Early-years teachers and parents want a first coding toy that needs no screen. We need a palm-sized robot mouse. A child keys a row of steps into its back, presses start and watches it drive them on a printed floor grid. It also gets pushed by hand, held back and leaned on, and none of that may break it. It lives indoors, among crumbs and hair, with children from four years up.

We make toy components and run our own tool room and hand-assembly lines. Tooling can be spread over a long run, but every extra piece or awkward fitting step costs us each day. This is a cheap product, and cost matters greatly. Processes and suppliers are open.

| Need | Target or limit |
|---|---|
| Volume | 100,000 a year |
| Size over everything | 140 × 90 × 65 mm at most |
| Mass with cells | 220 g at most |
| Supply | 4.5 V from replaceable AAA cells (IEC LR03) |
| Controls | eight command keys; off and two speeds; sound |
| Key force | 3 N at most; no press may topple the mouse |
| Step (our grid) | 125 mm ± 5 mm, within 1.5 s |
| Turn | 90° ± 4°, on the spot |
| Slope | drives onto and up 3° |
| Palm leaning on the back | 100 N |
| Pull on any part a child can grip | 90 N |
| Misuse | pushed along switched off, or wheels held while driving, without damage |
| Standards | EN 71-1, EN IEC 62115; cells reached only with a tool |

# The design

I measure x from the nose, y from the middle and z from the floor.

**Turning on the spot**

The mouse must turn on the spot, or its next step misses the grid. A steered front wheel with one drive motor sweeps an arc, so I drive two rear wheels separately and let the head slide on two acetal skids. A ball castor would also work, but it collects hair.

The wheels are 38 mm across, with the axle at x = 88.5 and the tyre middles 67.5 mm apart. One turn rolls 119 mm, so a step takes 377° of wheel. A quarter turn takes 50 to 53 mm at each wheel, in opposite directions, as the treads are highest 64 mm apart.

I plan on 0.2 kg, or 2 N. The centre of mass should lie about 19 mm ahead of the axle, and the skids 59 mm ahead, so the tyres carry two thirds. Skid friction of about 0.2 N plus 0.1 N for a 3° slope asks about 3 mN m of each wheel. The tyres slip near 8 mN m (0.68 N × 0.6 × 19 mm).

**Two motors between two wheels**

Cheap 130-size motors run at about 5,500 rpm on the 4.1 V left after fuse, diode and bridge. Placed end to end, two cans take 55 mm, two gear trains 24 mm and two wheels 25 mm. That makes 104 mm, and the limit is 90. So they lie side by side across the body, staggered, with their shafts pointing opposite ways.

A worm would give the ratio in one stage, but it locks when a child pushes the mouse. Two spur stages of 8:1 need a 72-tooth wheel, about 37 mm over its teeth, which leaves no room for a case above the floor. I use three stages of 9:36 teeth, module 0.5. All centres are 11.25 mm, so the train folds back on itself: the first wheel spins on the half axle's own journal, the second on a 2 mm steel pin, and the third sits on the axle again.

The ratio of 64 gives 85 rpm, or 170 mm/s. At 70% efficiency each wheel gets 24 mN m rated and 73 mN m stalled. That is ample for driving. The danger to the gears comes from outside: a child who leans 100 N on one wheel and shoves the mouse along can put about 1.1 N m into it (100 N × 0.6 × 19 mm). A slip clutch therefore sits between the last gear and the axle, meant to click at 80 to 120 mN m. At 120 the last tooth carries 13 N over 2.5 mm of face, about 35 MPa by the Lewis formula.

Timed steps would fail: motor speed follows the cells, and a 10% sag already loses 12 mm. An optical switch reads twelve slots in the first wheel, which turns 16 times per wheel turn. That is 192 pulses, 0.62 mm each, or about 1° in a turn. The same slots on the last gear would give 10 mm a pulse.

**A child's weight on a 3 mm axle**

Take all 100 N on one tyre. It acts 5.9 mm outside the cover's bearing and bends the axle with 585 N mm: 220 MPa in the 3 mm section. The reaction at the inner bearing is about 40 N, which puts up to 400 MPa in the 2 mm journal at its shoulder. 23MnB4 hardened to class 8.8 yields near 640 MPa and takes that; soft wire would not. The plain ABS bore in the cover sees about 18 MPa, against some 40 for ABS, acceptable for a moment.

The floor pushes the drive block up while the palm pushes the base down, so two 2.3 mm screws hold them together. With one wheel loaded, the block levers on the base's ribs and the nearer screw sees about 225 N, or 7 MPa shear in its thread, where ABS bears some 20. Two fingers of the frame end 0.05 mm under the key board and carry a push on the keys straight to the drive.

**Cells, keys and wires in the height that remains**

A flat row of three cells would fit the length limit but make the body 10.5 mm longer. There is spare height under the board, so two cells lie crosswise by the door and the third above them. The price is a deep cell that goes in aslant and comes out on a ribbon. Each plus plate has a rib beside it that holds a reversed cell off. The door hooks on two tabs and closes with a captive M2 screw in a brass insert.

The back is arched, so the outer keys lean 23° to 25°. Separate switches would need tilted boards. One flat board at z = 34 with a silicone dome mat and carbon pills serves all eight, and long key stems run through sleeves in a guide frame. Seven keys carry a raised sign; the right key is plain.

The rear keys lie about 14.5 mm behind the axle, where some 2.6 N straight down rocks the mouse back (2 N × 19 / 14.5). Two heels at x = 110, 2 mm off the floor, catch it after about 5°.

Seventeen thin leads end in three plugs at the board's front edge. Hooks on the cell bay hold the drive and slider leads clear of the gears, and the slack lies in the head. A 23 mm speaker sits over holes in the head's floor. The power slider is under the tail.

**What 100,000 a year asks of the shapes**

At this volume moulds pay. The shells, keys, guide, gear case and hubs are ABS. The shells are about 2 mm thick and draw up or down; the lower one needs no slides. TPE tyres are stretched 2% over the hubs. The drive is the same on both sides when turned half round, so every drive piece has one tool. Acetal gears run against PA6 ones. Half axles are cold headed, contacts stamped and cell springs coiled. Motors, optical switches, speaker, slide switch, plugs, pins and screws are bought.

**Putting it together and opening it again**

Ears and nose are staked to the head. The drive block is built on the bench, wheels included. The base takes its contacts, skids, speaker and switch, then the drive. Keys, guide, mat and board go into the upturned back, which closes with four screws from below. The plugs go in through the open neck, so all keys can be tried before the head slides on with two more screws. Service runs backwards: head off, unplug, back off.

**Check against the brief**

- Volume: the processes suit it; cycle times and cost must be worked out before release.
- Size: met, 122.9 × 81 × 58 mm.
- Mass: my first estimate was 175 g; the pieces tally to about 198 g, hence the 0.2 kg above. Inside the limit, to be weighed.
- Supply: met, three LR03 in series.
- Controls: met in hardware: eight keys, a slider with off, slow and fast, and a speaker.
- Key force: designed for 1.5 to 2.5 N, to be tested. Toppling: not met for a hard press. At 3 N the heels stop it, as they lie under the rear edges of the last keys. Rocked by 5°, though, those edges stand about 4 mm behind the heels, and some 20 N straight down there tips the mouse over (2 N × 39 / 4). Before release, the last keys must become shorter and sit further forward and inward, until none overhangs the lines from heels to tyres even then; a hard press on an outer corner is to be tested. This takes a new layout of the key field, still to be worked out: the right key's sleeve needs a cap about 12 mm long, and behind the left key such a cap would still end 2 to 3 mm behind the heels when rocked. So the keys ahead must close up too, with their domes, sleeves and windows. The model doesn't have this change yet: its last keys are still the longer ones, set further back and outward.
- Step time: 0.74 s at full speed; the slow speed is to be tested. Step and turn accuracy: the pulses are fine enough, but tyre slip, track and coasting must be tested.
- Slope: met on paper; the heels clear about 5° and the tyres grip with more than twice the force needed.
- 100 N: axle, bearings and drive screws hold on paper; shells, keys, key guide, gear case and hubs to be tested.
- 90 N pull: the nose holds on paper in a straight pull (20 MPa in its 2.4 mm peg). The ears aren't shown to hold: tab and peg stand inboard of the ear's middle, so a pull straight up puts as much as 180 N on the 1.8 × 4 mm tab, 25 MPa before bending. The tab must be worked out, and thickened if too weak. Ears pulled sideways, pressed hubs, skids, cheek panels, keys and tyres to be tested.
- Misuse: the train can run backwards, and the clutch slips when a loaded mouse is shoved. A wheel held while driving stalls its motor, unless the clutch clicks first, and the controller is to cut the current once no pulse has come for 0.2 s; at full speed they come every 4 ms. All to be tested.
- Crumbs and hair: the gears run under covers, but hair can wind into the 0.4 mm gap between cover and hub; to be tested.
- Standards: the door needs a screwdriver; the rest to be tested.

Weak spots: the clutch's lower limit is only a tenth above motor stall, so it may click on strong cells. Pulses then go on, and the controller misses the held wheel. This stays open: that limit must rise, with the last teeth worked out anew. Even an ordinary press on the back half of a rear key can rock the mouse. The axle lies far back, so in a turn the nose swings on a radius of 89 mm and reaches over the next square. The heels pass a mat edge under 2 mm, but the skids' rims are rounded by only 1 mm and will probably catch on a square edge that thick, so until they are rounded further the mouse should start on its mat.

design.py (build123d, millimetres) builds the pieces and their assembly, and ends with product, the parts list, where each made piece names the folder of its shop programs. Its other words: bodies: what moves as one, the first standing still; joins: how the copies of a body hold; joints: a tree, each at 0 in the pose drawn; holds_by: the pair that keeps a setting, or hand, or load; flexible: thin and springy; stops: copies that meet at the end of a range; couples: gears, screws, belts and cables; rolls: how it runs on the floor; cables: drawn only; order: each copy with the way it comes from, and how far; show: about six seconds of the product at work; set: formed after fitting; along: threaded on before the wire is fixed; bends: pressed aside as the other moves; in_place: wound, tied or threaded where it sits; carries: the load of its use; yearly: how many are made in a year; spec: the ratings, loads, sizes and flows of such a product; turn: leaves its place by turning; drives: what moves each axis. Part 1 of 3:

FILE: design.py
"""Coding robot mouse: two driven wheels, eight keys, three AAA cells. The nose is at x = 0, its left side is -y."""
from functools import cache
from math import acos, comb, cos, hypot, pi, radians, sin, sqrt, tan

from build123d import *


# ---------------------------------------------------------------- skin
SEAM, BELLY, CROWN, LENGTH, HALF_WIDTH = 17.5, 4.5, 52.8, 122, 32.5
WALL, DRAFT, LEAST_DRAFT = 2.0, 1.0, 0.55
# Level outlines that the skin is drawn toward: height, nose, tail, half width, widest at, fullness ahead, fullness behind
WAIST = (SEAM, 0, LENGTH, HALF_WIDTH, 80, 3.2, 3.2)
UPPER = (WAIST, (32, 0.8, 121.3, 31.9, 80, 3.2, 3.2), (51, 18, 119, 32.5, 80, 3.2, 3.2), (CROWN, 20, 104, 24.5, 80, 3.2, 3), (CROWN, 78, 88, 4, 83, 2, 2))
LOWER = (WAIST, (10, 0.4, 121.7, 32.2, 80, 3.2, 3.2), (BELLY, 6, 121, 31, 80, 3.2, 3.4), (BELLY, 18, 112, 23.5, 80, 3.2, 4))
REVEAL, LIP_TOP, LIP_IN, LIP_PLAY = 0.4, SEAM + 1.3, 1.08, 0.15
HEAD_SEAM = ((34.8, SEAM), (32.2, 30), (31, 40), (33.6, 47), (38.6, 53))  # x, z
HEAD_GAP = 0.6
NECK_LINE, GROOVE, GROOVE_DEPTH = ((49.9, SEAM), (47, 33.5), (42.5, 50.4)), 0.9, 0.6  # x, z
BELLY_GROOVES = ((((50.2, 34), (49.5, 31.3), (47, 27.5)), SEAM + 1), (((58.2, 33), (55.4, 30.9), (53, 27.5)), 13))  # (x, y) seen from below, top
SLOT_BACK, SLOT_WIDTH = 41.4, 10.5
TONGUE = (28.5, 43.5, 13, 1.6)  # from, to, width, thickness
MOUTH = (8.4, 4)
EYE_AT, EYE_D, PUPIL_D, PUPIL_SHIFT, EYE_RISE = (11.4, 14.1), 14.8, 11.8, 0.5, 0.35
NOSE_Z, NOSE, NOSE_SEAT, NOSE_TIP, NOSE_PAD, NOSE_PEG = 22.6, (8.4, 5.2), 2.0, -0.9, 3.8, 2.4
EAR_AT, EAR_R, EAR_RIM, EAR_DEPTH = (24.6, 20.8, 48), 9.4, 3.6, 6.4
EAR_TAB_AT, EAR_TAB, EAR_PEG_AT, EAR_PEG, EAR_PAD_Z = (29.2, 17), (1.8, 4), (26.4, 13.2), 2.4, 44.4
STAKE_RIM, STAKE_HEIGHT = 0.7, 0.8
CHEEK = ((6, 23, 22.6, -0.4), (12, 25.6, 24.1, 0.45), (19, 27.6, 25, 0.85), (27, 29, 25.5, 1.1), (36, 30.2, 25.7, 1.3))  # x, top, crest, proud
PANEL_AT, PANEL_YAW, PANEL, PANEL_GAP = (26.8, 29.7, 18), 12, (14, 3, 8.2), 0.6
PANEL_PEG_AT, PANEL_PEG = (0, -5.6), (5.4, 2.3)
DISC_AT, DISC_D, DISC_BEVEL = (61.3, 33.3), 8, (0.9, 0.4)
SKID_AT, SKID_D, SKID_TOP, SKID_SEAT = (29.4, 16.8), 13.5, 6.2, 1.3
HEEL_AT, HEEL_D, HEEL_Z = (110, 21), 5, 2  # two heels clear a mat's edge or a ramp's foot, and take a push on the rear keys

# ---------------------------------------------------------------- wheels
AXLE_X, WHEEL_R, WHEEL_IN, TYRE_W = 88.5, 19, 28, 11.5
ARCH_R, WELL_Y, WELL_R = 20.9, 26.5, 3.5
ARCH_LIP = ((19, 2), (21, 2.15), (22.6, 2.1), (24, 1.5), (25.4, 0.6), (26.8, 0.1), (28.4, -0.3))  # radius, and how far it stands off the flank
ARCH_SWELL = {30: 1.15, 45: 1.35, 60: 1.4, 75: 1.25, 90: 1.08}  # angle up from astern, share of the lip
ARCH_FADE = ((SEAM + 0.5, 1), (15, 0.99), (12, 0.98), (9.5, 0.96), (7.5, 0.9), (6.4, 0.6), (5.9, 0))  # height, share of the lip
RIM_R, TREAD_DEPTH, BLOCKS, BLOCK_W, SPOKE_ANGLE = 14, 0.9, 16, 3.3, 48
HUB_FACE, SPOKE_TOP, CAP_R, CAP_TOP, HUB_WALL = 7.8, 12, 5.4, 12.5, 1.3
RIM_WALL, HUB_RIB, BEAD_AT, BEAD, STRETCH = 1.6, 1.2, 4, (0.6, 2.4), 0.3

# ---------------------------------------------------------------- drive, all
MODULE, PINION_TEETH, WHEEL_TEETH, SHIFT, BACKLASH = 0.5, 9, 36, 0.35, 0.1
CENTRES = MODULE * (PINION_TEETH + WHEEL_TEETH) / 2
STAGE = WHEEL_TEETH / PINION_TEETH
FACE, PINION_FACE, OUTPUT_FACE, END_PLAY = 2, 4, 2.5, 0.3
BAY_Y, PLATE_Y, COVER_Y, COVER_OUT = 13.75, 15.5, 24.1, 25.5  # across the drive block, from its middle
ENCODER_Y, CLUSTER_Y, OUTPUT_Y = 15.9, 18.5, 21.3
CASE_R, CASE_WALL, DECK_Z, DECK, SPIGOT_HEIGHT, SPIGOT_PLAY = 10, 1.3, -5, 1.5, 2.3, 0.1
CASE_SCREWS, POST_D, DRIVE_POSTS = ((-10, -7.2), (CENTRES / 2, 11.4)), 4.8, (-7, 7)  # one screw below the axle and one above it
AXLE_D, JOURNAL_D, AXLE_FROM, AXLE_STEP, AXLE_TO, HUB_GRIP = 3, 2, 12.2, 21, 36.5, 8  # the axles turn at 85 rpm in greased bores of the case
COLLAR_D, COLLAR_T, COLLAR_Y = 6.4, 0.9, OUTPUT_Y + OUTPUT_FACE  # headed on the axle: it takes a pull on the wheel to the cover
THRUST_Y = COLLAR_Y + COLLAR_T + 0.2
# Slip clutch: it clicks over at 0.08 to 0.12 N m, just above the stalled motor, which keeps the last teeth under 35 MPa
CLUTCH_HUB, CLUTCH_FLANGE, CLUTCH_RING, CLUTCH_SPOKE, CLUTCH_T, WEB_T = 5, 6.6, (4.6, 6.6), 3, 1, 1.2
DETENTS, DETENT_DEPTH, DETENT_TIP, DETENT_PRELOAD, CLUTCH_PLAY = 18, 0.3, 0.3, 0.15, 0.05
CLUTCH_Y = COLLAR_Y - WEB_T - CLUTCH_PLAY - CLUTCH_T
PIN_Y, PIN_LENGTH, PIN_FLOOR = 16, 10, 0.8
PINION_Y, PINION_CAP = ENCODER_Y - 0.2, (3.3, 0.8)
GATE_AT, GATE_POCKET, VESTIGE = (3.9, 0.7), 1.6, 0.5  # the pin gate of a gear or skid is sunk in a pocket, so that its vestige touches nothing
COVER_CHAMFER = 0.8
RUN, PRESS, PRESS_STEEL = 0.15, 0.04, 0.02  # on diameter: running, pressed, pressed on 2 mm steel
# Half axles and motor shafts have cross knurls that stand 0.1 above the plain diameter, to which they are drawn
MOTOR_D, MOTOR_FLATS, MOTOR_LENGTH, MOTOR_FACE, MOTOR_SHAFT = 20.1, 15.1, 25, 13.7, 9.4  # size 130 motor
MOTOR_BOSS, MOTOR_BELL, SHAFT_LENGTH, STUB_SLOT = (6.15, 1.7), (10, 2.3), 38, 2.6
SENSOR, SENSOR_GAP, SENSOR_Y, SENSOR_Z, ENCODER_SLOTS = (4.2, 6.4, 5.4), 3, 17, 5.9, 12
MOTOR_RPM, MOTOR_RATED, MOTOR_STALL, EFFICIENCY = 6000, 0.0006, 0.0018, 0.7  # at the cells' full voltage
VOLTS, MOTOR_VOLTS = 4.5, 4.1  # fuse, diode and bridge take the rest

# ---------------------------------------------------------------- keys and board
# name: middle of the cap's top, lean sideways, lean forward, (length, width), depth of skirt, raised sign, colour
KEYS = {
    "Times key": ((62, 0, 56), 0, 4, (16.4, 16), 7.5, "times", "#ffcf1f"),
    "Clear key": ((82.8, 0, 57), 0, 1, (16.4, 16), 7.5, "ring", "#1474d4"),
    "Sound key": ((102.8, 0, 55.8), 0, -9, (15.4, 16), 11, "bar", "#ff7a1c"),
    "Plus key": ((63.3, -24.4, 52.4), 25, 4, (18.2, 14.4), 9.5, "plus", "#12b52e"),
    "Equals key": ((87, -25, 53.4), 25, -1, (18.2, 14.4), 10, "equals", "#ff6318"),
    "Reverse key": ((63.3, 24.4, 52.4), -25, 4, (18.2, 14.4), 9.5, "divide", "#f0287d"),
    "Left key": ((84.8, 25, 53.4), -25, -1, (16.4, 14.4), 10, "minus", "#12b52e"),
    "Right key": ((103.2, 20.8, 54), -23, -7, (13.4, 13), 12.5, "", "#ffcf1f"),
}
KEY_R, KEY_WALL, KEY_DRAFT, KEY_PLAY, KEY_TRAVEL, SIGN_HEIGHT, WINDOW_R = 2.6, 1.3, 0.8, 0.2, 1.5, 0.7, 1.1
STEM, STEM_RIB, STEM_PLAY, SHOULDER, SHOULDER_RELIEF, LUG = 4.4, 1.4, 0.15, 8.4, 0.6, (1.1, 6)
LUG_SHIFT = {"Left key": 1.4, "Right key": -1.6}  # these two pass each other, and the tail is higher inboard
BOARD_Z, BOARD_T, BOARD_X, BOARD_HALF, BOARD_R = 34, 1.2, (44.5, 108), 24.2, 7
BOARD_SCREWS, MAT_PEGS, PEG_HOLE = ((48.5, -17.5), (48.5, 17.5), (103, -16)), ((74, -8.4), (93, 8.4)), 2
BOARD_PINS = ((53.4, -21.4), (53.4, 21.4))
MAT_Z = BOARD_Z + BOARD_T
MAT_T, MAT_FROM, DOME_TOP, DOME_FOOT, DOME_HEAD, PILL, VENT = 1, 55.5, 39, 7.4, 4.6, (3, 0.5), (1, 0.6)
PILL_Z = MAT_Z + 1.3
GUIDE_Z, GUIDE_TOP, SLEEVE_TOP, SKIRT_FLOOR, DOME_PRELOAD, LEAD_IN = 39.3, 41.1, 42.9, 42.7, 0.3, 0.4
# name: ways, y (JST SH, 1 mm pitch); their mouths stand at the board's front edge and look into the open neck
SOCKETS, SOCKET_X = {"Base": (4, -10.4), "Drive": (10, 0.5), "Slider": (3, 10.9)}, BOARD_X[0] + 1.5
SOCKET_DEPTH, SOCKET_HEIGHT, PLUG_OUT = 4.25, 2.9, 2

# ---------------------------------------------------------------- base, all
CELL_D, CELL_LENGTH, CELL_PITCH, CELL_X, CELL_Z = 10.3, 44.3, 10.5, 51.8, 11.6  # IEC LR03 (AAA), 10.5 x 44.5 at most
TOP_CELL_Z = CELL_Z + sqrt(CELL_D**2 - CELL_PITCH**2 / 4)
CONTACT_T, SPRING_D, SPRING_WIRE, SPRING_FITTED, SPRING_FREE, TANG, TANG_FOLD = 0.3, 5.3, 0.45, 3.4, 6, 2.2, 2.5
CONTACT_Y = (CELL_LENGTH + SPRING_FITTED) / 2
BAY_HALF, BAY_NECK, BAY_END, BAY_SHOULDER, BAY_TOP, BAY_WALL = 10.7, (7, 4.9), CONTACT_Y + CONTACT_T, 17.2, 26.3, 1.5
TERMINAL_X, CONTACT_EDGE, CONTACT_SLOT = 9.55, 11.3, 0.55
RAMP_ANGLE, RAMP_R, LOW_RAMP, TOP_RAMP = 25, CONTACT_T, (8.1, 1.8), (18.2, 1.4)  # lead-in of a plus plate: height of its bend, length
GUARD_OFF, GUARD_PROUD = 2.65, 0.5  # a rib beside each plus plate passes the cell's nub and holds a flat minus end off
MARK_Y, MARK_DEPTH = 17, 0.3
RIBBON, RIBBON_SLOT_X, RIBBON_TAIL = (6, 0.15), 9.6, 16
WIRE_D, LANES, LANE_PITCH, BAND_Y = 0.7, 13, 0.8, 1
HOOK_X, HOOK, HOOK_ROOM, HOOK_MOUTH = 54, (2.6, 1.2), 1.1, 1.2
DOOR_TOP, DOOR_LAP, DOOR_TABS, DOOR_TAB_W, DOOR_SCREW_X, DOOR_EAR_TOP = 6, 0.8, (-13, 13), 9, 37.6, 7.5
INSERT, INSERT_Z, RETAINER = (3, 3), 8.9, (4, 0.3)  # M2 heat-set insert; the washer that keeps the screw in the door
SPEAKER_X, SPEAKER_D, SPEAKER_Z, SPEAKER_RIM, SPEAKER_SCREW_Y, SPEAKER_NIP = 21.5, 23, 11.5, 2, 14, 0.15
SLIDER_X, SLIDER_Z, SLIDER_TRAVEL, SWITCH_Z, SWITCH_SCREW_Y, KNOB = 113.5, 7.6, 4, 12.5, 10, 3
SHELL_SCREWS = {"head": (14.5, 17, 24.5), "neck": (36.3, 23.3, 30), "tail": (115.4, 17.8, SEAM)}  # x, y, height of the joint
WELL_NOTCHES, WELL_NOTCH_W = {"neck": (-137, SKID_TOP), "tail": (26, 9.5)}, 3.4  # heading from astern, height of the roof
SCREW_D, PILOT, CLEAR, BOSS_D, SMALL_BOSS_D, WELL_D, SEAT = 2.3, 1.8, 2.6, 5, 4.6, 4.9, 1.5
SIDES = (-1, 1)
ON_BASE = (Align.CENTER, Align.CENTER, Align.MIN)


# ================================================================ the skin and plain forms
def blend(rows, t):
    n = len(rows) - 1
    return [sum(comb(n, i) * t**i * (1 - t) ** (n - i) * row[k] for i, row in enumerate(rows)) for k in range(7)]


def skin_point(rows, t, angle):
    z, nose, tail, half, widest, ahead, behind = blend(rows, t)
    c, s = cos(angle), sin(angle)
    reach, n = (tail - widest, behind) if c > 0 else (widest - nose, ahead)
    k = (abs(c) ** n + abs(s) ** n) ** (-1 / n)
    return Vector(widest + reach * c * k, half * s * k, z)


def skin_ring(rows, t, out, level=False, count=44):
    """A closed curve round the body, out mm off the skin."""
    points = []
    for i in range(count):
        a = 2 * pi * i / count
        a += 0.2 * sin(2 * a) * (cos(a) < 0) * cos(a)
        along = skin_point(rows, t, a + 1e-3) - skin_point(rows, t, a - 1e-3)
        across = skin_point(rows, t + 1e-3, a) - skin_point(rows, t - 1e-3, a)
        points.append(skin_point(rows, t, a) + along.cross(across).normalized() * out * (1 if rows is UPPER else -1))
    if level:
        z = blend(rows, t)[0] + (out * (1 if rows is UPPER else -1) if t == 1 else 0)
        points = [Vector(p.X, p.Y, z) for p in points]
    return Wire([Edge.make_spline(points, periodic=True, parameters=list(range(count + 1)))])


@cache
def skin(rows, out=0.0):
    """The solid body above or below the seam, out mm larger; it runs a little past the seam."""
    start, steps = (-0.04, 16) if rows is UPPER else (-0.1, 9)
    return Solid.make_loft([skin_ring(rows, start + (1 - start) * i / steps if i < steps else 1, out, i in (0, steps)) for i in range(steps + 1)])


def solve(f, low, high):
    for _ in range(40):
        mid = (low + high) / 2
        low, high = (mid, high) if f(mid) < 0 else (low, mid)
    return low


def outside(x, y, t, rows=UPPER):
    z, nose, tail, half, widest, ahead, behind = blend(rows, t)
    reach, n = (tail - widest, behind) if x > widest else (widest - nose, ahead)
    return (abs(x - widest) / reach) ** n + (abs(y) / half) ** n - 1


def roof(x, y):
    """Height of the upper skin."""
    return blend(UPPER, solve(lambda t: outside(x, y, t), 0, 1))[0]


def flank(x, z, rows=UPPER):
    """Half width of the skin."""
    t = solve(lambda t: (blend(rows, t)[0] - z) * (1 if rows is UPPER else -1), -0.1, 1)
    return solve(lambda y: outside(x, y, t, rows), 0, HALF_WIDTH + 1)


def on_skin(x, y):
    """The plane that touches the upper skin, its x axis level."""
    normal = Vector(roof(x - 0.1, y) - roof(x + 0.1, y), roof(x, y - 0.1) - roof(x, y + 0.1), 0.2).normalized()
    return Plane((x, y, roof(x, y)), x_dir=Vector(0, 0, 1).cross(normal), z_dir=normal)


def post(at, d, tip, root, draft=DRAFT):
    """An upright round post, or the pin for a hole: d across at the height tip, growing toward root."""
    grown = d / 2 + abs(root - tip) * tan(radians(draft))
    return Solid.make_cone(d / 2, grown, abs(root - tip), Plane((*at, tip), z_dir=(0, 0, root - tip)))


def gate_pocket(floor, face):
    return post(GATE_AT, GATE_POCKET, floor, face, 20)


def pilot(at, floor, mouth):
    """The pin for a tapping screw's hole; it has its nominal size 4 mm down."""
    return post(at, PILOT - 2 * (abs(mouth - floor) - 4) * tan(radians(LEAST_DRAFT)), floor, mouth, LEAST_DRAFT)


def pad(at, size, tip, root, radius=0, draft=DRAFT):
    """The same with a rectangular section."""
    grow = abs(root - tip) * tan(radians(draft))
    with BuildPart() as p:
        for z, g in ((tip, 0), (root, grow)):
            with BuildSketch(Plane((*at, z))):
                if radius:
                    RectangleRounded(size[0] + 2 * g, size[1] + 2 * g, radius + g)
                else:
                    Rectangle(size[0] + 2 * g, size[1] + 2 * g)
        loft(ruled=True)
    return p.part


def slab(low, high):
    return Solid.make_box(200, 120, high - low, Plane((-40, -60, low)))


def waist_prism(inset, low, high):
    return Solid.extrude(Face(skin_ring(UPPER, 0, -inset, True)).translate((0, 0, low - SEAM)), (0, 0, high - low))


def pair(x, y):
    return [(x, side * y) for side in SIDES]


def behind_head_seam(shift):
    """All that lies behind the seam between head and back."""
    points = [(x + shift, z) for x, z in HEAD_SEAM]
    with BuildPart() as p:
        with BuildSketch(Plane.XZ):
            with BuildLine():
                Spline(points)
                Polyline(points[-1], (points[-1][0] + 1, 80), (160, 80), (160, 0), (points[0][0], 0), points[0])
            make_face()
        extrude(amount=70, both=True)
    return p.part


def panel_place(side):
    x, y, z = PANEL_AT
    return Pos(x, side * y, z) * Rot(0, 0, side * PANEL_YAW + (180 if side < 0 else 0))


def panel_window(side, grow=0.0, depth=4.2):
    with BuildPart() as p:
        with BuildSketch(Plane.XZ):
            RectangleRounded(PANEL[0] + 2 * (PANEL_GAP + grow), PANEL[2] + 2 * (PANEL_GAP + grow), 0.6)
        extrude(amount=depth, both=True)
    return panel_place(side) * p.part


# ================================================================ head
def nose_outline(grow=0.0):
    with BuildSketch() as s:
        Ellipse(NOSE[0] / 2 + grow, NOSE[1] / 2 + grow)
    return s.sketch


NOSE_PLANE = Plane((NOSE_SEAT, 0, NOSE_Z), x_dir=(0, -1, 0), z_dir=(-1, 0, 0))


def eye_pad(side, d, rise, shift):
    """A shallow raised pad that follows the forehead."""
    place = on_skin(EYE_AT[0], side * EYE_AT[1])
    cone = Solid.make_cone(d / 2 + 1.4, d / 2 - 1.4, 6, Plane(place.from_local_coords((side * shift, 0, -4)), z_dir=place.z_dir))
    return cone & skin(UPPER, rise)


def cheek_ridge(side):
    sections = []
    for x, top, crest, proud in CHEEK:
        y = flank(x, crest) + proud
        foot = y + (crest - 21) * tan(radians(1.5))
        points = [(flank(x, top + 0.6) - 0.45 + min(proud, 0), top + 0.6), (y, crest), (foot, 21), (min(foot, flank(x, SEAM) - 0.5), 19.2), (flank(x, 19.2) - 4, 19.2), (flank(x, top) - 4, top + 0.6)]
        sections.append(Wire.make_polygon([(x, side * v, z) for v, z in points]))
    return Solid.make_loft(sections)


@cache
def make_head_shell():
    with BuildPart() as fittings:
        x, y, z = SHELL_SCREWS["head"]
        add([post(at, BOSS_D, z, 45) for at in pair(x, y)])
        add([pad(at, (EAR_TAB[0] + 2.2, EAR_TAB[1] + 2.2), EAR_PAD_Z, 55, 0.8) for at in pair(*EAR_TAB_AT)])
        add([post(at, EAR_PEG + 2.4, EAR_PAD_Z, 55) for at in pair(*EAR_PEG_AT)])
        add(pad((NOSE_PAD - 2, 0), (4, 7), LIP_TOP + 0.3, 35, draft=0.5))
        add(skin(UPPER, -WALL / 2), mode=Mode.INTERSECT)
    with BuildPart() as p:
        add(skin(UPPER))
        for side in SIDES:
            add(eye_pad(side, EYE_D, EYE_RISE, 0))
            add(eye_pad(side, PUPIL_D, 2 * EYE_RISE, PUPIL_SHIFT))
            add(cheek_ridge(side))
        add(skin(UPPER, -WALL), mode=Mode.SUBTRACT)
        add(fittings.part)
        add(behind_head_seam(-HEAD_GAP / 2), mode=Mode.SUBTRACT)
        add(slab(0, SEAM + REVEAL / 2), mode=Mode.SUBTRACT)
        add(waist_prism(LIP_IN - LIP_PLAY, 10, LIP_TOP), mode=Mode.SUBTRACT)
        # the tongue reaches under the back shell and is the floor of the slot
        start, end, width, thick = TONGUE
        with BuildSketch(Plane.YZ.offset(start)):
            with Locations((0, roof(SLOT_BACK - 5.5, width / 2) - WALL - 0.1 - thick / 2)):
                Rectangle(width, thick)
        extrude(amount=end - start, taper=0.6)
        for side in SIDES:
            add(panel_window(side), mode=Mode.SUBTRACT)
            add(panel_window(side).translate((3, side * 0.64, 0)), mode=Mode.SUBTRACT)
        add([pilot(at, roof(*at) - 3.8, z) for at in pair(x, y)], mode=Mode.SUBTRACT)
        add([pad(at, (EAR_TAB[0] + 0.15, EAR_TAB[1] + 0.15), EAR_PAD_Z - 1, 55, draft=0.5) for at in pair(*EAR_TAB_AT)], mode=Mode.SUBTRACT)
        add([post(at, EAR_PEG + 0.15, EAR_PAD_Z - 1, 55, 0.5) for at in pair(*EAR_PEG_AT)], mode=Mode.SUBTRACT)
        # seat and peg hole for the nose
        with BuildSketch(NOSE_PLANE):
            add(nose_outline(0.1))
        extrude(amount=4, mode=Mode.SUBTRACT)
        with BuildSketch(NOSE_PLANE):
            Circle(NOSE_PEG / 2 + 0.08)
        extrude(amount=-3, mode=Mode.SUBTRACT)
    return p.part


def make_nose(staked=True):
    """Its back lies on z = 0."""
    height, grip = NOSE_SEAT - NOSE_TIP, NOSE_PAD - NOSE_SEAT
    head_r = NOSE_PEG / 2 + STAKE_RIM
    with BuildPart() as p:
        for z, size in ((0, 1), (0.4, 0.985), (0.65, 0.88), (0.84, 0.66), (0.95, 0.4), (1, 0.12)):
            with BuildSketch(Plane.XY.offset(z * height)):
                add(nose_outline())
                scale(by=size, about=(0, 0, 0))
        loft()
        with BuildSketch():
            Circle(NOSE_PEG / 2)
        extrude(amount=-grip - (0 if staked else STAKE_HEIGHT * (2 * head_r / NOSE_PEG) ** 2), taper=0.5)
        if staked:
            with BuildSketch(Plane.XY.offset(-grip)):
                Circle(head_r)
            extrude(amount=-STAKE_HEIGHT)
    return p.part


def make_right_ear(staked=True):
    """A dished cup that stands on the head, on a tab and a peg; built in place."""
    x, y, z = EAR_AT
    r, bead = EAR_R, EAR_RIM / 2
    head = (EAR_TAB[0] + 2 * STAKE_RIM, EAR_TAB[1] + 2 * STAKE_RIM)
    spare = STAKE_HEIGHT * head[0] * head[1] / (EAR_TAB[0] * EAR_TAB[1])
    with BuildPart() as p:
        with BuildSketch(Plane((x, y, z))):
            with BuildLine():
                ThreePointArc((bead, r), (0, r - bead), (bead, r - EAR_RIM))
                Spline((bead, r - EAR_RIM), (2.9, r - EAR_RIM - 0.8), (3.5, 0), tangents=((1, -0.05), (0, -1)))
                Line((3.5, 0), (EAR_DEPTH, 0))
                Spline((EAR_DEPTH, 0), (EAR_DEPTH - 1.1, r - 1.9), (bead, r), tangents=((0, 1), (-1, 0.02)))
            make_face()
        revolve(axis=Axis((x, y, z), (1, 0, 0)))
        add(skin(UPPER), mode=Mode.SUBTRACT)
        add(pad(EAR_TAB_AT, EAR_TAB, EAR_PAD_Z - (0 if staked else spare), EAR_AT[2] + 2, draft=0.5))
        add(post(EAR_PEG_AT, EAR_PEG, EAR_PAD_Z - (0 if staked else STAKE_HEIGHT * (1 + 2 * STAKE_RIM / EAR_PEG) ** 2), EAR_AT[2] + 1, 0.5))
        if staked:
            add(pad(EAR_TAB_AT, head, EAR_PAD_Z - STAKE_HEIGHT, EAR_PAD_Z, draft=0))
            add(post(EAR_PEG_AT, EAR_PEG + 2 * STAKE_RIM, EAR_PAD_Z - STAKE_HEIGHT, EAR_PAD_Z))
    return p.part


def make_left_ear(staked=True):
    with BuildPart() as p:
        add(mirror(make_right_ear(staked), Plane.XZ, mode=Mode.PRIVATE))
    return p.part


def make_cheek_panel():
    """Its face lies on y = 0 and looks along +y; the shelf behind sits on an oblong peg, and the head's notch keeps it there."""
    length, thick, height = PANEL
    level = SEAM - PANEL_AT[2] - 0.3
    with BuildPart() as p:
        for end in (-height / 2, height / 2):
            lean = abs(end - level) * tan(radians(2))
            add(pad((0, -thick / 2), (length - 2 * lean, thick - 2 * lean), end, level, 1 - lean, 2))
        fillet(p.edges().group_by(Axis.Z)[0] + p.edges().group_by(Axis.Z)[-1], 0.7)
        with BuildSketch(Plane.YZ):
            Polygon((0.1, level - 0.25), (0.1, level + 0.25), (-0.2, level), align=None)
        extrude(amount=length, both=True, mode=Mode.SUBTRACT)
        with BuildSketch(Plane.XY.offset(level)):
            with Locations((0, -5.3)):
                RectangleRounded(8, 5.6, 0.8)
            with Locations(PANEL_PEG_AT):
                RectangleRounded(PANEL_PEG[0] - PRESS, PANEL_PEG[1] - PRESS, 0.8 - PRESS / 2, mode=Mode.SUBTRACT)
        extrude(amount=1.8)
    return p.part


# ================================================================ back and keys
def key_place(name):
    at, roll, pitch = KEYS[name][:3]
    return Pos(*at) * Rot(0, -pitch, 0) * Rot(roll, 0, 0)


def key_axis(name):
    return Plane(key_place(name)).z_dir


def key_foot(name, z):
    """Where the key's axis passes the height z."""
    top, axis = Vector(KEYS[name][0]), key_axis(name)
    return top + axis * ((z - top.Z) / axis.Z)


def stem_plane(name):
    """Square to the key's axis at its top, turned so that two sides of the stem stand upright."""
    axis = key_axis(name)
    return Plane(KEYS[name][0], x_dir=Vector(0, 0, 1).cross(axis), z_dir=axis)


def key_window(name, more=0.0):
    (length, width), skirt = KEYS[name][3:5]
    play = KEY_PLAY + skirt * tan(radians(KEY_DRAFT)) + more
    with BuildPart() as p:
        with BuildSketch(Plane(key_place(name))):
            RectangleRounded(length + 2 * play, width + 2 * play, WINDOW_R + more)
        extrude(amount=-skirt - 3.5)
    return p.part


def lip_section(rows, side, angle, z, rise=1.0):
    """Across the lip of a wheel opening, along a ray from the axle at the height z."""
    spots = [(AXLE_X + r * cos(radians(angle)), z + r * sin(radians(angle)), proud) for r, proud in ARCH_LIP]
    crest = [Vector(x, side * (flank(x, h, rows) + (proud + 0.3) * rise - 0.3), h) for x, h, proud in spots]
    back = [p - Vector(0, side * 5, 0) for p in (crest[-1], crest[0])]
    return Wire([Edge.make_spline(crest, parameters=[r for r, _ in ARCH_LIP]), *Wire.make_polygon([crest[-1], *back, crest[0]], close=False).edges()])


def upper_lip(side):
    """It stands a little further out over the back of the wheel."""
    return Solid.make_loft([lip_section(UPPER, side, angle, SEAM - 0.5, ARCH_SWELL.get(angle, 1)) for angle in range(0, 181, 15)])


def lower_lip(side, angle):
    """It runs down the flank and fades out toward the belly."""
    return Solid.make_loft([lip_section(LOWER, side, angle, z, rise) for z, rise in ARCH_FADE])


def arch(side, more=0.0):
    with BuildPart() as p:
        with BuildSketch(Plane((AXLE_X, side * 24, WHEEL_R), x_dir=(side, 0, 0), z_dir=(0, side, 0))):
            Circle(ARCH_R + more)
        extrude(amount=30)
    return p.part


def back_grooves():
    """One groove runs over the neck; a ring outlines a disc on each flank."""
    with BuildPart() as p:
        with BuildSketch(Plane.XZ):
            with BuildLine():
                line = ThreePointArc(*NECK_LINE)
            SlotArc(line, GROOVE)
            with Locations(NECK_LINE[-1]):
                Rectangle(GROOVE - 0.02, 4, align=(Align.CENTER, Align.MIN))  # upright over the crown
            with Locations(DISC_AT):
                Circle(DISC_D / 2 + 0.7)
                Circle(DISC_D / 2, mode=Mode.SUBTRACT)
        extrude(amount=40, both=True)
        add(skin(UPPER, -GROOVE_DEPTH), mode=Mode.SUBTRACT)
    return p.part


def disc_bevel(side):
    """Breaks the rim of a side disc."""
    (x, z), (width, depth), r = DISC_AT, DISC_BEVEL, DISC_D / 2
    normal = Vector(flank(x - 1, z) - flank(x + 1, z), 2 * side, flank(x, z - 1) - flank(x, z + 1))
    with BuildPart() as p:
        with BuildSketch(Plane.XZ):
            Polygon((r - 2 * width, depth), (r + width / 3, -depth * 4 / 3), (r + width / 3, depth), align=None)
        revolve()
    return Plane((x, side * flank(x, z), z), z_dir=normal) * p.part


@cache
def make_back_shell():
    with BuildPart() as fittings:
        for name in ("neck", "tail"):
            x, y, z = SHELL_SCREWS[name]
            add([post(at, BOSS_D, z, 55, 0.6) for at in pair(x, y)])
        x, y, z = SHELL_SCREWS["neck"]
        add([pad(at, (1.2, 8), z + 0.5, 55, draft=0.5) for at in pair(x, y + 5)])
        add([post(at, BOSS_D, GUIDE_TOP, 55) for at in BOARD_SCREWS])
        add(skin(UPPER, -WALL / 2), mode=Mode.INTERSECT)
    with BuildPart() as p:
        add(skin(UPPER))
        add([upper_lip(side) for side in SIDES])
        add(skin(UPPER, -WALL), mode=Mode.SUBTRACT)
        add(behind_head_seam(HEAD_GAP / 2), mode=Mode.INTERSECT)
        add(slab(0, SEAM + REVEAL / 2), mode=Mode.SUBTRACT)
        add(fittings.part)
        add(waist_prism(LIP_IN - LIP_PLAY, 10, LIP_TOP).cut(*[post(at, BOSS_D - 0.6, 20, 9) for at in pair(*SHELL_SCREWS["tail"][:2])]), mode=Mode.SUBTRACT)
        add([arch(side) for side in SIDES], mode=Mode.SUBTRACT)
        add([key_window(name) for name in KEYS], mode=Mode.SUBTRACT)
        add(back_grooves(), mode=Mode.SUBTRACT)
        add([disc_bevel(side) for side in SIDES], mode=Mode.SUBTRACT)
        add(pad((SLOT_BACK - 5, 0), (10, SLOT_WIDTH), 47, 56, 0.5), mode=Mode.SUBTRACT)
        for name, depth in (("neck", 12), ("tail", 10)):
            x, y, z = SHELL_SCREWS[name]
            add([pilot(at, z + depth, z) for at in pair(x, y)], mode=Mode.SUBTRACT)
        add([pilot(at, roof(*at) - 1.7, GUIDE_TOP) for at in BOARD_SCREWS], mode=Mode.SUBTRACT)
    return p.part


def key_sign(sign):
    with BuildSketch() as s:
        if sign == "plus":
            for angle in (0, 90):
                RectangleRounded(8.6, 2.4, 0.4, rotation=angle)
        elif sign == "times":
            for angle in (45, -45):
                SlotOverall(9.5, 1.3, rotation=angle)
        elif sign == "equals":
            with GridLocations(2.6, 1, 2, 1):
                SlotOverall(9.5, 1.5, rotation=90)
        elif sign == "ring":
            with BuildLine():
                ring = CenterArc((0, 0), 4.5, -80, 305)
            SlotArc(ring, 1.3)
            with Locations((0.6, 1.2)):
                SlotOverall(6.4, 1.3, rotation=80)
        elif sign == "divide":
            SlotOverall(9.5, 1.5)
            with GridLocations(1, 5.4, 1, 2):
                Circle(1)
        else:
            SlotOverall(9, 1.8, rotation=90 if sign == "bar" else 0)
    return s.sketch


def make_key(name):
    """A hollow cap with its top on z = 0, two lugs that stop under the shell, and a cross stem down to its dome.
    It lands on the shoulders of the level rib, about which it rocks, so that rocking takes nothing off its stroke."""
    (length, width), skirt, sign = KEYS[name][3:6]
    here = key_place(name).inverse()
    stem = here * Location(stem_plane(name))
    shoulder_z = SLEEVE_TOP + KEY_TRAVEL * key_axis(name).Z
    with BuildPart() as lugs:
        add([pad((u * length / 2, LUG_SHIFT.get(name, 0)), (2 * LUG[0], LUG[1]), -2, -skirt, draft=0.6) for u in SIDES])
        add(here * skin(UPPER, -WALL), mode=Mode.INTERSECT)
    with BuildPart() as p:
        add(pad((0, 0), (length, width), 0, -skirt, KEY_R, KEY_DRAFT))
        fillet(p.faces().sort_by(Axis.Z)[-1].edges(), 1.2)
        add(lugs.part)
        add(pad((0, 0), (length - 2 * KEY_WALL, width - 2 * KEY_WALL), -KEY_WALL, -skirt, KEY_R - KEY_WALL, KEY_DRAFT), mode=Mode.SUBTRACT)
        add(here * slab(20, SKIRT_FLOOR), mode=Mode.SUBTRACT)
        reach, thick = (Vector(KEYS[name][0]) - key_foot(name, DOME_TOP)).length + 2.5, STEM_RIB - 0.3
        for size, level in (((SHOULDER, thick), shoulder_z), ((thick, SHOULDER), shoulder_z + SHOULDER_RELIEF), ((STEM, thick), DOME_TOP), ((thick, STEM), DOME_TOP)):
            add((stem * pad((0, 0), size, -reach, -KEY_WALL + 0.2, draft=LEAST_DRAFT)) - here * slab(20, level))
        if sign:
            extrude(key_sign(sign), SIGN_HEIGHT)
    return p.part


# ================================================================ wheel
def make_tyre():
    """Its inner face lies on z = 0. Its bore is drawn as moulded, 2% smaller than the rim."""
    base, w = WHEEL_R - TREAD_DEPTH, TYRE_W
    with BuildPart() as p:
        with BuildSketch(Plane.XZ):
            Polygon((base - 1.4, 0.3), (WHEEL_R - 0.7, 0.5), (WHEEL_R - 0.1, 1.4), (WHEEL_R, BEAD_AT), (WHEEL_R - 0.1, w - 2.4), (WHEEL_R - 1, w - 0.8), (base - 1.4, w - 0.4), align=None)
        revolve()
        with BuildSketch():
            with PolarLocations(base, BLOCKS):
                Rectangle(5, BLOCK_W)
        extrude(amount=w, mode=Mode.INTERSECT)
        with BuildSketch(Plane.XZ):
            low, high = BEAD_AT - BEAD[1] / 2, BEAD_AT + BEAD[1] / 2
            Polygon((RIM_R - STRETCH, 0.9), (RIM_R + 1, 0), (base - 0.9, 0), (base - 0.1, 1), (base, BEAD_AT), (base - 0.1, w - 2), (base - 1.3, w), (RIM_R + 0.6, w), (RIM_R - STRETCH + 0.05, HUB_FACE),
                    (RIM_R - STRETCH, high), (RIM_R - BEAD[0] - STRETCH, BEAD_AT), (RIM_R - STRETCH, low), align=None)
        revolve()
    return p.part


def spoke_outline(inset):
    with BuildSketch() as s:
        Polygon((3.5 + 2.3 * inset, 1.7 - 0.3 * inset), (3.5 + 2.3 * inset, 0.3 * inset - 1.7), (15, inset - 6), (15, 6 - inset), align=None)
        Circle(RIM_R - 0.25 - 1.2 * inset, mode=Mode.INTERSECT)
        fillet(s.vertices().group_by(Axis.X)[-1], 0.9 if inset else 1.2)
    return s.sketch


def make_hub():
    """In the tyre's coordinates."""
    low, high, back = BEAD_AT - BEAD[1] / 2, BEAD_AT + BEAD[1] / 2, 0.3
    with BuildPart() as spoke:
        extrude(Plane.XY.offset(HUB_FACE) * spoke_outline(0), SPOKE_TOP - HUB_FACE, taper=3)
        fillet(spoke.faces().sort_by(Axis.Z)[-1].edges(), 0.8)
    with BuildPart() as hollow:
        extrude(Plane.XY.offset(HUB_FACE - HUB_WALL) * spoke_outline(HUB_WALL), SPOKE_TOP - HUB_FACE, taper=3)
    with BuildPart() as p:
        with BuildSketch(Plane.XZ):
            Polygon((RIM_R - RIM_WALL, back), (RIM_R + 0.03, back), (RIM_R, low), (RIM_R - BEAD[0], BEAD_AT), (RIM_R, high), (RIM_R - 0.05, HUB_FACE), (CAP_R + 0.15, HUB_FACE),
                    (CAP_R, CAP_TOP), (0, CAP_TOP), (0, HUB_FACE - HUB_WALL), (RIM_R - RIM_WALL - 0.1, HUB_FACE - HUB_WALL), align=None)
            fillet(vertices().group_by(Axis.Y)[-1].sort_by(Axis.X)[-1], 0.5)
        revolve()
        with PolarLocations(0, 4):
            add(spoke.part)
            add(hollow.part, mode=Mode.SUBTRACT)
        add(post((0, 0), 2 * (CAP_R - HUB_WALL), CAP_TOP - HUB_WALL, 5), mode=Mode.SUBTRACT)
        add(post((0, 0), AXLE_D + 2.4, back, CAP_TOP - 1, 0.6))
        # ribs tie the boss to the cap, the web and the rim
        for angle in (45, 135):
            with Locations(Rot(0, 0, angle)):
                add(pad((0, 0), (2 * RIM_R - RIM_WALL - 1, HUB_RIB), 1, HUB_FACE - HUB_WALL + 0.1, draft=LEAST_DRAFT))
                add(pad((0, 0), (2 * CAP_R - HUB_WALL, HUB_RIB), 1, CAP_TOP - 1, draft=LEAST_DRAFT))
        add(post((0, 0), AXLE_D - PRESS, AXLE_TO - WHEEL_IN + 0.02, 0, 0.01), mode=Mode.SUBTRACT)
        with Locations((0, 0, back)):
            Cone(AXLE_D / 2 + 0.35, AXLE_D / 2 - 0.15, 0.5, align=ON_BASE, mode=Mode.SUBTRACT)
    return p.part


def make_skid():
    with BuildPart() as p:
        add(post((0, 0), SKID_D - 0.3, 0, SKID_TOP, 1.4))
        fillet(p.edges().sort_by(Axis.Z)[0], 1)
        add(post((0, 0), SKID_D - 3.2, 1.5, SKID_TOP), mode=Mode.SUBTRACT)
        add(post((0, 0), BOSS_D, SKID_TOP, 1))
        add(post((0, 0), PILOT, 1, SKID_TOP, 0.2), mode=Mode.SUBTRACT)
        add(gate_pocket(VESTIGE, 0), mode=Mode.SUBTRACT)
    return p.part


# ================================================================ lower shell
def belly_grooves():
    with BuildPart() as p:
        for side in SIDES:
            for points, top in BELLY_GROOVES:
                with BuildSketch():
                    with BuildLine():
                        line = ThreePointArc(*[(x, side * y) for x, y in points])
                    SlotArc(line, GROOVE + 0.3)
                extrude(amount=top, taper=LEAST_DRAFT)
        add(skin(LOWER, -GROOVE_DEPTH), mode=Mode.SUBTRACT)
    return p.part


def cell_bay(grow=0.0):
    """The room for a pair of cells and one above them, grown by a wall."""
    with BuildPart() as p:
        spread = (BAY_TOP - BAY_SHOULDER) * tan(radians(0.6))
        add(pad((CELL_X, 0), (2 * (BAY_HALF + grow), 2 * (BAY_END + spread + grow)), BAY_SHOULDER + grow, 2, grow, 0.6))
        for z, half, end in ((BAY_SHOULDER, BAY_NECK[0], BAY_END + spread), (BAY_TOP + grow, BAY_NECK[1] - grow / 5, BAY_END)):
            with BuildSketch(Plane((CELL_X, 0, z))):
                Rectangle(2 * (half + grow), 2 * (end + grow))
        loft(ruled=True)
    return p.part


def bay_end(side):
    """One end of the bay: x from its middle toward the lower spring, y into the bay from the face of the contacts."""
    return Pos(CELL_X, 0, 0) * Rot(0, 0, 90 + 90 * side) * Pos(0, -CONTACT_Y, 0)


def wedge(x0, x1, *corners):
    """A prism along x with corners (y, z)."""
    with BuildPart() as p:
        with BuildSketch(Plane.YZ.offset(x0)):
            Polygon(*corners, align=None)
        extrude(amount=x1 - x0, dir=(1, 0, 0))
    return p.part


def guard_rib(x, width, foot, full, top):
    """It rises out of the end wall at the height foot, and stands proud of the contact from the height full."""
    rib = pad((x, 0), (width, 2 * GUARD_PROUD + 0.1), foot, top, draft=LEAST_DRAFT)
    return rib & wedge(x - width, x + width, (-0.6, foot), (GUARD_PROUD, full), (GUARD_PROUD + 0.1, top), (-0.6, top))


def guard_ribs():
    x = -CELL_PITCH / 2 - GUARD_OFF - 1.6
    return [*[bay_end(side) * guard_rib(x, 3.2, DOOR_TOP + 0.2, CELL_Z - 2, BAY_SHOULDER + 0.3) for side in SIDES],
            (bay_end(-1) * guard_rib(GUARD_OFF + 2.2, 4.4, CONTACT_WAIST + 0.2, TOP_RAMP[0], BAY_TOP + 0.3)) & cell_bay(0.5)]


def ramp_pockets():
    """Room in the end walls for the lead-ins of the plus plates, open toward the door."""
    def pocket(name, back, start):
        x0, x1, bend, length = RAMPS[name]
        return wedge(x0 - 0.2, x1 + 0.2, (0, bend + 0.6), (-CONTACT_T, bend + 0.6), (-back, start), (-back - 0.15, DOOR_TOP - 1), (0, DOOR_TOP - 1))

    return [bay_end(-1) * pocket("Level bridge", 1.2, DOOR_TOP + 0.5), bay_end(1) * pocket("Slant bridge", 1.2, DOOR_TOP + 0.5), bay_end(-1) * pocket("Plus terminal", 1.05, TOP_RAMP[0] - 1.1)]


def polarity_marks():
    """A plus and a minus sunk into the roof over each cell."""
    marks = []
    for x, z, way in CELLS:
        x, top, size = (x, BAY_TOP, 5) if z > CELL_Z else (CELL_X + way * (BAY_HALF + BAY_NECK[0]) / 2, BAY_SHOULDER, 2.8)
        bars = ((way, (size, size / 4)), (way, (size / 4, size)), (-way, (size / 4, size)))
        marks += [pad((x, end * MARK_Y), bar, top + MARK_DEPTH, top - 0.1) for end, bar in bars]
    return marks


BAY_ROOF, HOOK_SPAN = BAY_TOP + BAY_WALL, LANES * LANE_PITCH + 0.8


def hook_window(grow=0.0):
    """The room under the two wire hooks, open to the bay below."""
    return pad((HOOK_X, BAND_Y), (HOOK[0] + 0.2 + 2 * grow, HOOK_SPAN + 2 * grow), BAY_ROOF + HOOK_ROOM + grow, BAY_TOP - 1, draft=3)


def door_ear(grow, top):
    return pad((DOOR_SCREW_X + 1.5, 0), (9.6 + 2 * grow, 6.6 + 2 * grow), top, 2, 3 + grow)


def mouth(grow=0.0):
    with BuildPart() as p:
        with BuildSketch(Plane.YZ.offset(5)):
            with Locations((0, SEAM + 1)):
                Ellipse(MOUTH[0] / 2 + grow, MOUTH[1] + 1 + grow)
        extrude(amount=-30)
    return p.part


def door_rebate(grow=0.0):
    return pad((CELL_X, 0), (2 * (BAY_HALF + DOOR_LAP + 0.2 + grow), 2 * (BAY_END + DOOR_LAP + 0.3 + grow)), DOOR_TOP + grow, 2, 0.7)


def tab_notches(grow=0.0):
    return [pad((CELL_X + BAY_HALF + 0.5, y), (2.6 + 2 * grow, DOOR_TAB_W + 0.4 + 2 * grow), BELLY + WALL + 1.7 + grow, 2) for y in DOOR_TABS]


def skid_seats(grow=0.0):
    return [post(at, SKID_D + 0.2 + 2 * grow, SKID_TOP + grow, 2) for at in pair(*SKID_AT)]


def slider_recess(grow=0.0):
    return pad((SLIDER_X, 0), (5.4 + 2 * grow, 12 + 2 * grow), SLIDER_Z - SEAT + grow, 2, 1.5, 8)


def screw_wells(grow=0.0, floor=0.0):
    return [post(at, WELL_D + 2 * grow, z - SEAT + floor, 2, 0.6) for x, y, z in SHELL_SCREWS.values() for at in pair(x, y)]


def well_notches():
    """Where a screw well meets a skid's seat or runs out through the tail, a notch ends the wall in a land."""
    notches = []
    for name, (heading, top) in WELL_NOTCHES.items():
        x, y, _ = SHELL_SCREWS[name]
        notches += [Pos(x, side * y) * Rot(0, 0, side * heading) * pad((WELL_D / 2, 0), (WELL_D, WELL_NOTCH_W), top, 2) for side in SIDES]
    return notches


def wheel_wells(grow=0.0):
    return [pad(at, (2 * (ARCH_R + grow), 20 + 2 * grow), 0, 25, WELL_R + grow) for at in pair(AXLE_X, WELL_Y + 10)]


SPEAKER_SCREWS = pair(SPEAKER_X, SPEAKER_SCREW_Y)
SWITCH_SCREWS = pair(SLIDER_X, SWITCH_SCREW_Y)
DRIVE_SCREWS = [(AXLE_X, y) for y in DRIVE_POSTS]
SOUND_HOLES = [(SPEAKER_X, 0), *[(SPEAKER_X + 5 * cos(k * pi / 3), 5 * sin(k * pi / 3)) for k in range(6)]]
TANG_SLOTS = [(CELL_X + x, side * (BAY_END - 0.25)) for side in SIDES for x in (0, -side * TERMINAL_X)]
PANEL_SHELF = SEAM - 0.3

@cache
def make_lower_shell():
    floor, speaker = BELLY + WALL, (SPEAKER_X, 0)
    with BuildPart() as fittings:
        # speaker ring with four ledges
        add(post(speaker, SPEAKER_D + 2.7, SPEAKER_Z + SPEAKER_RIM - 0.3, 3))
        add(post(speaker, SPEAKER_D + 0.3, SPEAKER_Z, 20), mode=Mode.SUBTRACT)
        add(post(speaker, SPEAKER_D + 0.1, 3, SPEAKER_Z, 0.65), mode=Mode.SUBTRACT)
        for angle in (0, 90, 180, 270):
            add(Pos(*speaker) * Rot(0, 0, angle + 30) * pad((SPEAKER_D / 2 - 0.4, 0), (2, 1.2), SPEAKER_Z, 3))
        add([post(at, SMALL_BOSS_D, SPEAKER_Z + SPEAKER_RIM - SPEAKER_NIP, 3, 0.6) for at in SPEAKER_SCREWS])
        add([post(at, SKID_D + 2.6, SKID_TOP + SKID_SEAT, 3) for at in pair(*SKID_AT)])
        add(cell_bay(BAY_WALL))
        foot = pad((CELL_X, 0), (2 * (BAY_HALF + 2.4), 2 * (BAY_END + 2.6)), floor + 0.6, 3, 1.5)  # joins the bay to the floor past the door's rebate
        add(bay_end(-1) * pad((0, -1.5), (7.6, 1.9), TOP_RAMP[0] + 1, 3))  # backs the deep plate's pocket
        # two hooks hold the drive's and the slider's leads on the bay's roof, and a fin the minus lead on its shoulder
        hooks = pad((HOOK_X, BAND_Y), (HOOK[0], HOOK_SPAN + 2 * HOOK[1]), BAY_ROOF + HOOK_ROOM + HOOK[1], BAY_ROOF - 0.1)
        add(hooks - pad((HOOK_X, BAND_Y), (2 * HOOK[0], HOOK_MOUTH), BAY_ROOF - 1, BOARD_Z, draft=3))
        add(pad((CELL_X - BAY_HALF - 0.8, 4), (1.1, 24), BAY_SHOULDER + BAY_WALL + 2.2, BAY_SHOULDER + BAY_WALL - 0.1))
        add(foot.cut(*[pad((CELL_X + BAY_HALF + 3, y), (6, DOOR_TAB_W + 1), 2, 10) for y in DOOR_TABS]))
        add(door_ear(1.2, DOOR_EAR_TOP + 1.3))
        add(pad((DOOR_SCREW_X, 0), (8, 2 * INSERT[0]), INSERT_Z + INSERT[1], 3, 1))
        add(screw_wells(1.2, SEAT))
        add([post(at, SMALL_BOSS_D, WHEEL_R + DECK_Z, 3, 0.6) for at in DRIVE_SCREWS])
        add([pad((AXLE_X + u * 15, 0), (1.4, 24), WHEEL_R - CASE_R - CASE_WALL, 3) for u in SIDES])
        # platform, guide rails and posts of the power slider
        add(pad((SLIDER_X, 0), (8.6, 16), SLIDER_Z, 3, 1))
        add([pad((SLIDER_X + u * 3.6, 0), (1.1, 13), SLIDER_Z + 1.6, 3) for u in SIDES])
        add([post(at, SMALL_BOSS_D, SWITCH_Z, 3, 0.6) for at in SWITCH_SCREWS])
        # a braced rib with a peg under each cheek panel, and the lining of the mouth
        for side in SIDES:
            place = Pos(0, 0, -PANEL_AT[2]) * panel_place(side)
            add(place * pad(PANEL_PEG_AT, (PANEL_PEG[0], 2.6), PANEL_SHELF, 3, draft=0.6))
            add([place * pad((u * 2.6, -5.3), (1.3, 10.6), PANEL_SHELF, 3, draft=0.6) for u in SIDES])
            add(place * pad(PANEL_PEG_AT, PANEL_PEG, PANEL_SHELF + 2.2, PANEL_SHELF - 1, 0.8, 0.02))
        add(pad((1.5, 0), (4.6, MOUTH[0] + 2.6), SEAM - REVEAL / 2, 3))
        add(skin(LOWER, -WALL / 2) + waist_prism(WALL, SEAM - 0.1, 40), mode=Mode.INTERSECT)
    with BuildPart() as heel:
        add(post((0, 0), HEEL_D, HEEL_Z, floor + 2, 2))
        fillet(heel.edges().sort_by(Axis.Z)[0], 1.5)
    with BuildPart() as p:
        add(skin(LOWER))
        with Locations(*pair(*HEEL_AT)):
            add(heel.part)
        add([lower_lip(side, angle) for side in SIDES for angle in (0, 180)])
        add(skin(LOWER, -WALL - LIP_PLAY).translate((0, 0, -LIP_PLAY)), mode=Mode.SUBTRACT)  # the sides are a little thicker, to carry the lip
        add(slab(SEAM - REVEAL / 2, 30) - waist_prism(LIP_IN, 10, LIP_TOP), mode=Mode.SUBTRACT)
        add(belly_grooves(), mode=Mode.SUBTRACT)
        add(fittings.part)
        add([post(at, HEEL_D - 2.8, HEEL_Z + 1.5, floor + 4, 2) for at in pair(*HEEL_AT)], mode=Mode.SUBTRACT)
        add(wheel_wells(), mode=Mode.SUBTRACT)
        add([panel_window(side) for side in SIDES], mode=Mode.SUBTRACT)
        add([post(at, BOSS_D + 0.5, SEAM, 20) for at in pair(*SHELL_SCREWS["tail"][:2])], mode=Mode.SUBTRACT)
        add(mouth(), mode=Mode.SUBTRACT)
        # cell bay: rebate, tab notches and insert for the door; grooves and slots for the contacts
        add(cell_bay(), mode=Mode.SUBTRACT)
        add([door_rebate(), *tab_notches()], mode=Mode.SUBTRACT)
        add(door_ear(0.2, DOOR_EAR_TOP), mode=Mode.SUBTRACT)
        add(post((DOOR_SCREW_X, 0), INSERT[0] - PRESS_STEEL, INSERT_Z, INSERT_Z + INSERT[1] + 0.1, 0.02), mode=Mode.SUBTRACT)
        add(post((DOOR_SCREW_X, 0), RETAINER[0] + 0.5, DOOR_EAR_TOP + RETAINER[1] + 0.1, 5), mode=Mode.SUBTRACT)
        add(post((DOOR_SCREW_X, 0), 2.2, INSERT_Z + 0.1, 5), mode=Mode.SUBTRACT)
        add([bay_end(side) * pad((CONTACT_EDGE - 0.9, -0.2), (2, CONTACT_SLOT), CONTACT_HIGH, 2, draft=LEAST_DRAFT) for side in SIDES], mode=Mode.SUBTRACT)
        add(guard_ribs())
        add([*ramp_pockets(), *polarity_marks(), hook_window()], mode=Mode.SUBTRACT)
        add(pad((CELL_X + RIBBON_SLOT_X, 0), (1, RIBBON[0] + 0.6), BAY_SHOULDER + BAY_WALL + 0.1, BAY_SHOULDER - 1), mode=Mode.SUBTRACT)
        add([pad(at, (TANG + 0.25, CONTACT_SLOT), BAY_TOP + 3, BAY_SHOULDER - 1, draft=0) for at in TANG_SLOTS], mode=Mode.SUBTRACT)
        # seats for the skids, slot for the slider, sound holes, screw holes
        add([*skid_seats(), slider_recess()], mode=Mode.SUBTRACT)
        add(pad((SLIDER_X, 0), (3.4, KNOB + SLIDER_TRAVEL + 0.8), SLIDER_Z + 0.1, 2, draft=0), mode=Mode.SUBTRACT)
        add([post(at, 2, 9, 2) for at in SOUND_HOLES], mode=Mode.SUBTRACT)
        add(screw_wells(), mode=Mode.SUBTRACT)
        add(well_notches(), mode=Mode.SUBTRACT)
        add([post(at, CLEAR, z + 0.1, z - 2) for x, y, z in SHELL_SCREWS.values() for at in pair(x, y)], mode=Mode.SUBTRACT)
        add([post(at, CLEAR, SKID_TOP + 2, 5) for at in pair(*SKID_AT)], mode=Mode.SUBTRACT)
        add([pilot(at, floor - 0.1, 15) for at in SPEAKER_SCREWS + SWITCH_SCREWS + DRIVE_SCREWS], mode=Mode.SUBTRACT)
    return p.part


def make_battery_door():
    """Built in place: two tabs hook over the floor behind the bay, a sunk screw holds the front."""
    floor = BELLY + WALL
    with BuildPart() as p:
        add(pad((CELL_X, 0), (2 * (BAY_HALF + DOOR_LAP), 2 * (BAY_END + DOOR_LAP + 0.1)), DOOR_TOP, BELLY, 0.6))
        add(door_ear(0, DOOR_EAR_TOP) & slab(BELLY, 20))
        add(pad((CELL_X, 0), (2 * BAY_HALF - 1, CELL_LENGTH), CELL_Z - CELL_D / 2, DOOR_TOP - 0.5, 1))  # the cells lie on this field
        add(pad((CELL_X, 0), (2 * BAY_HALF, RIBBON[0] + 2), DOOR_TOP, 10), mode=Mode.SUBTRACT)  # and the ribbon's tail in this channel
        for y in DOOR_TABS:
            with BuildSketch(Plane((CELL_X + BAY_HALF, y, 0), x_dir=(1, 0, 0), z_dir=(0, -1, 0))):
                Polygon((-0.7, DOOR_TOP - 0.5), (DOOR_LAP, DOOR_TOP - 0.5), (DOOR_LAP, floor + 0.15), (2.5, floor + 0.15), (3, floor + 0.5), (3, floor + 1.1), (-0.65, floor + 1.4), align=None)
            extrude(amount=DOOR_TAB_W / 2, both=True)
        add(post((DOOR_SCREW_X, 0), 4.4, DOOR_EAR_TOP - 1.2, 2), mode=Mode.SUBTRACT)
        add(post((DOOR_SCREW_X, 0), 2.2, 8, 5), mode=Mode.SUBTRACT)
    return p.part


CONTACT_LOW, CONTACT_WAIST, CONTACT_HIGH = CELL_Z - 3.3, CELL_Z + 3.4, BAY_SHOULDER - 0.5
PLUS_EDGE, TOP_PLUS_EDGE = -CELL_PITCH / 2 - GUARD_OFF + 0.3, GUARD_OFF - 0.3
RAMPS = {  # from x, to x, height of the bend, length
    "Slant bridge": (PLUS_EDGE, -1.8, *LOW_RAMP), "Level bridge": (PLUS_EDGE, 1.5, *LOW_RAMP), "Plus terminal": (-TOP_PLUS_EDGE, TOP_PLUS_EDGE, *TOP_RAMP),
}
RAMP_K = 0.38
RAMP_ALLOWANCE = radians(RAMP_ANGLE) * (RAMP_R + RAMP_K * CONTACT_T)
TANGS = {  # x from the middle of the bay, and the height at which it is folded over the bay's roof
    "Slant bridge": (0, BAY_TOP + BAY_WALL), "Level bridge": (TERMINAL_X, BAY_SHOULDER + BAY_WALL),
    "Minus terminal": (TERMINAL_X, BAY_SHOULDER + BAY_WALL), "Plus terminal": (0, BAY_TOP + BAY_WALL),
}


def tang(name, root):
    x, fold = TANGS[name]
    tip = fold - CONTACT_T + 1.5 * CONTACT_T * pi / 2 + TANG_FOLD
    return [(x + TANG / 2, root), (x + TANG / 2, tip), (x - TANG / 2, tip), (x - TANG / 2, root)]


def ramp(name):
    x0, x1, bend, length = RAMPS[name]
    return [(x, bend - RAMP_ALLOWANCE - length) for x in (x0, x1)]


CONTACTS = {  # the flat blanks
    "Slant bridge": [*ramp("Slant bridge"), (-1.8, 14.4), (3.3, 18.4), (3.3, BAY_TOP), *tang("Slant bridge", BAY_TOP), (-3.3, BAY_TOP), (-3.3, CONTACT_HIGH), (PLUS_EDGE, CONTACT_HIGH)],
    "Level bridge": [*ramp("Level bridge"), (RAMPS["Level bridge"][1], CONTACT_LOW), (CONTACT_EDGE, CONTACT_LOW), (CONTACT_EDGE, CONTACT_HIGH), *tang("Level bridge", CONTACT_HIGH)[:-1],
                     (TERMINAL_X - TANG / 2, CONTACT_WAIST), (PLUS_EDGE, CONTACT_WAIST)],
    "Minus terminal": [(2, CONTACT_LOW), (CONTACT_EDGE, CONTACT_LOW), (CONTACT_EDGE, CONTACT_HIGH), *tang("Minus terminal", CONTACT_HIGH), (4, CONTACT_HIGH), (2, 14.8)],
    "Plus terminal": [*ramp("Plus terminal"), (TOP_PLUS_EDGE, BAY_TOP), *tang("Plus terminal", BAY_TOP), (0.2 - BAY_NECK[1], BAY_TOP), (-BAY_NECK[1] - 0.8, TOP_RAMP[0] + 0.3), (-TOP_PLUS_EDGE, TOP_RAMP[0] + 0.3)],
}


def make_contact(name, folded=True):
    """The face that meets the cell lies on z = 0. A plus plate's lower edge is bent back into the wall, as a ramp for the cell's nub."""
    x, fold = TANGS[name]
    t = CONTACT_T
    with BuildPart() as p:
        with BuildSketch():
            Polygon(*CONTACTS[name], align=None)
            fillet(vertices(), t / 2)
        extrude(amount=t)
        if name in RAMPS:
            x0, x1, bend, length = RAMPS[name]
            split(bisect_by=Plane.XZ.offset(-bend), keep=Keep.BOTTOM)
            root = p.faces().sort_by(Axis.Y)[0]
            revolve(root, Axis((0, bend, t + RAMP_R), (-1, 0, 0)), RAMP_ANGLE)
            extrude(root.rotate(Axis((0, bend, t + RAMP_R), (-1, 0, 0)), RAMP_ANGLE), length)
        if folded:
            split(bisect_by=Plane.XZ.offset(t - fold), keep=Keep.TOP)
            with BuildSketch(Plane.YZ.offset(x)):
                with Locations((fold - t, -t)):
                    Circle(2 * t)
                    Circle(t, mode=Mode.SUBTRACT)
                    Rectangle(2, 2, align=Align.MIN, mode=Mode.INTERSECT)
                with Locations((fold, -t)):
                    Rectangle(t, TANG_FOLD, align=(Align.MIN, Align.MAX))
            extrude(amount=TANG / 2, both=True)
    return p.part


def make_cell_spring():
    with BuildPart() as p:
        with BuildSketch():
            Circle(SPRING_D / 2)
            Circle(SPRING_D / 2 - SPRING_WIRE, mode=Mode.SUBTRACT)
        extrude(amount=SPRING_FITTED)
    return p.part
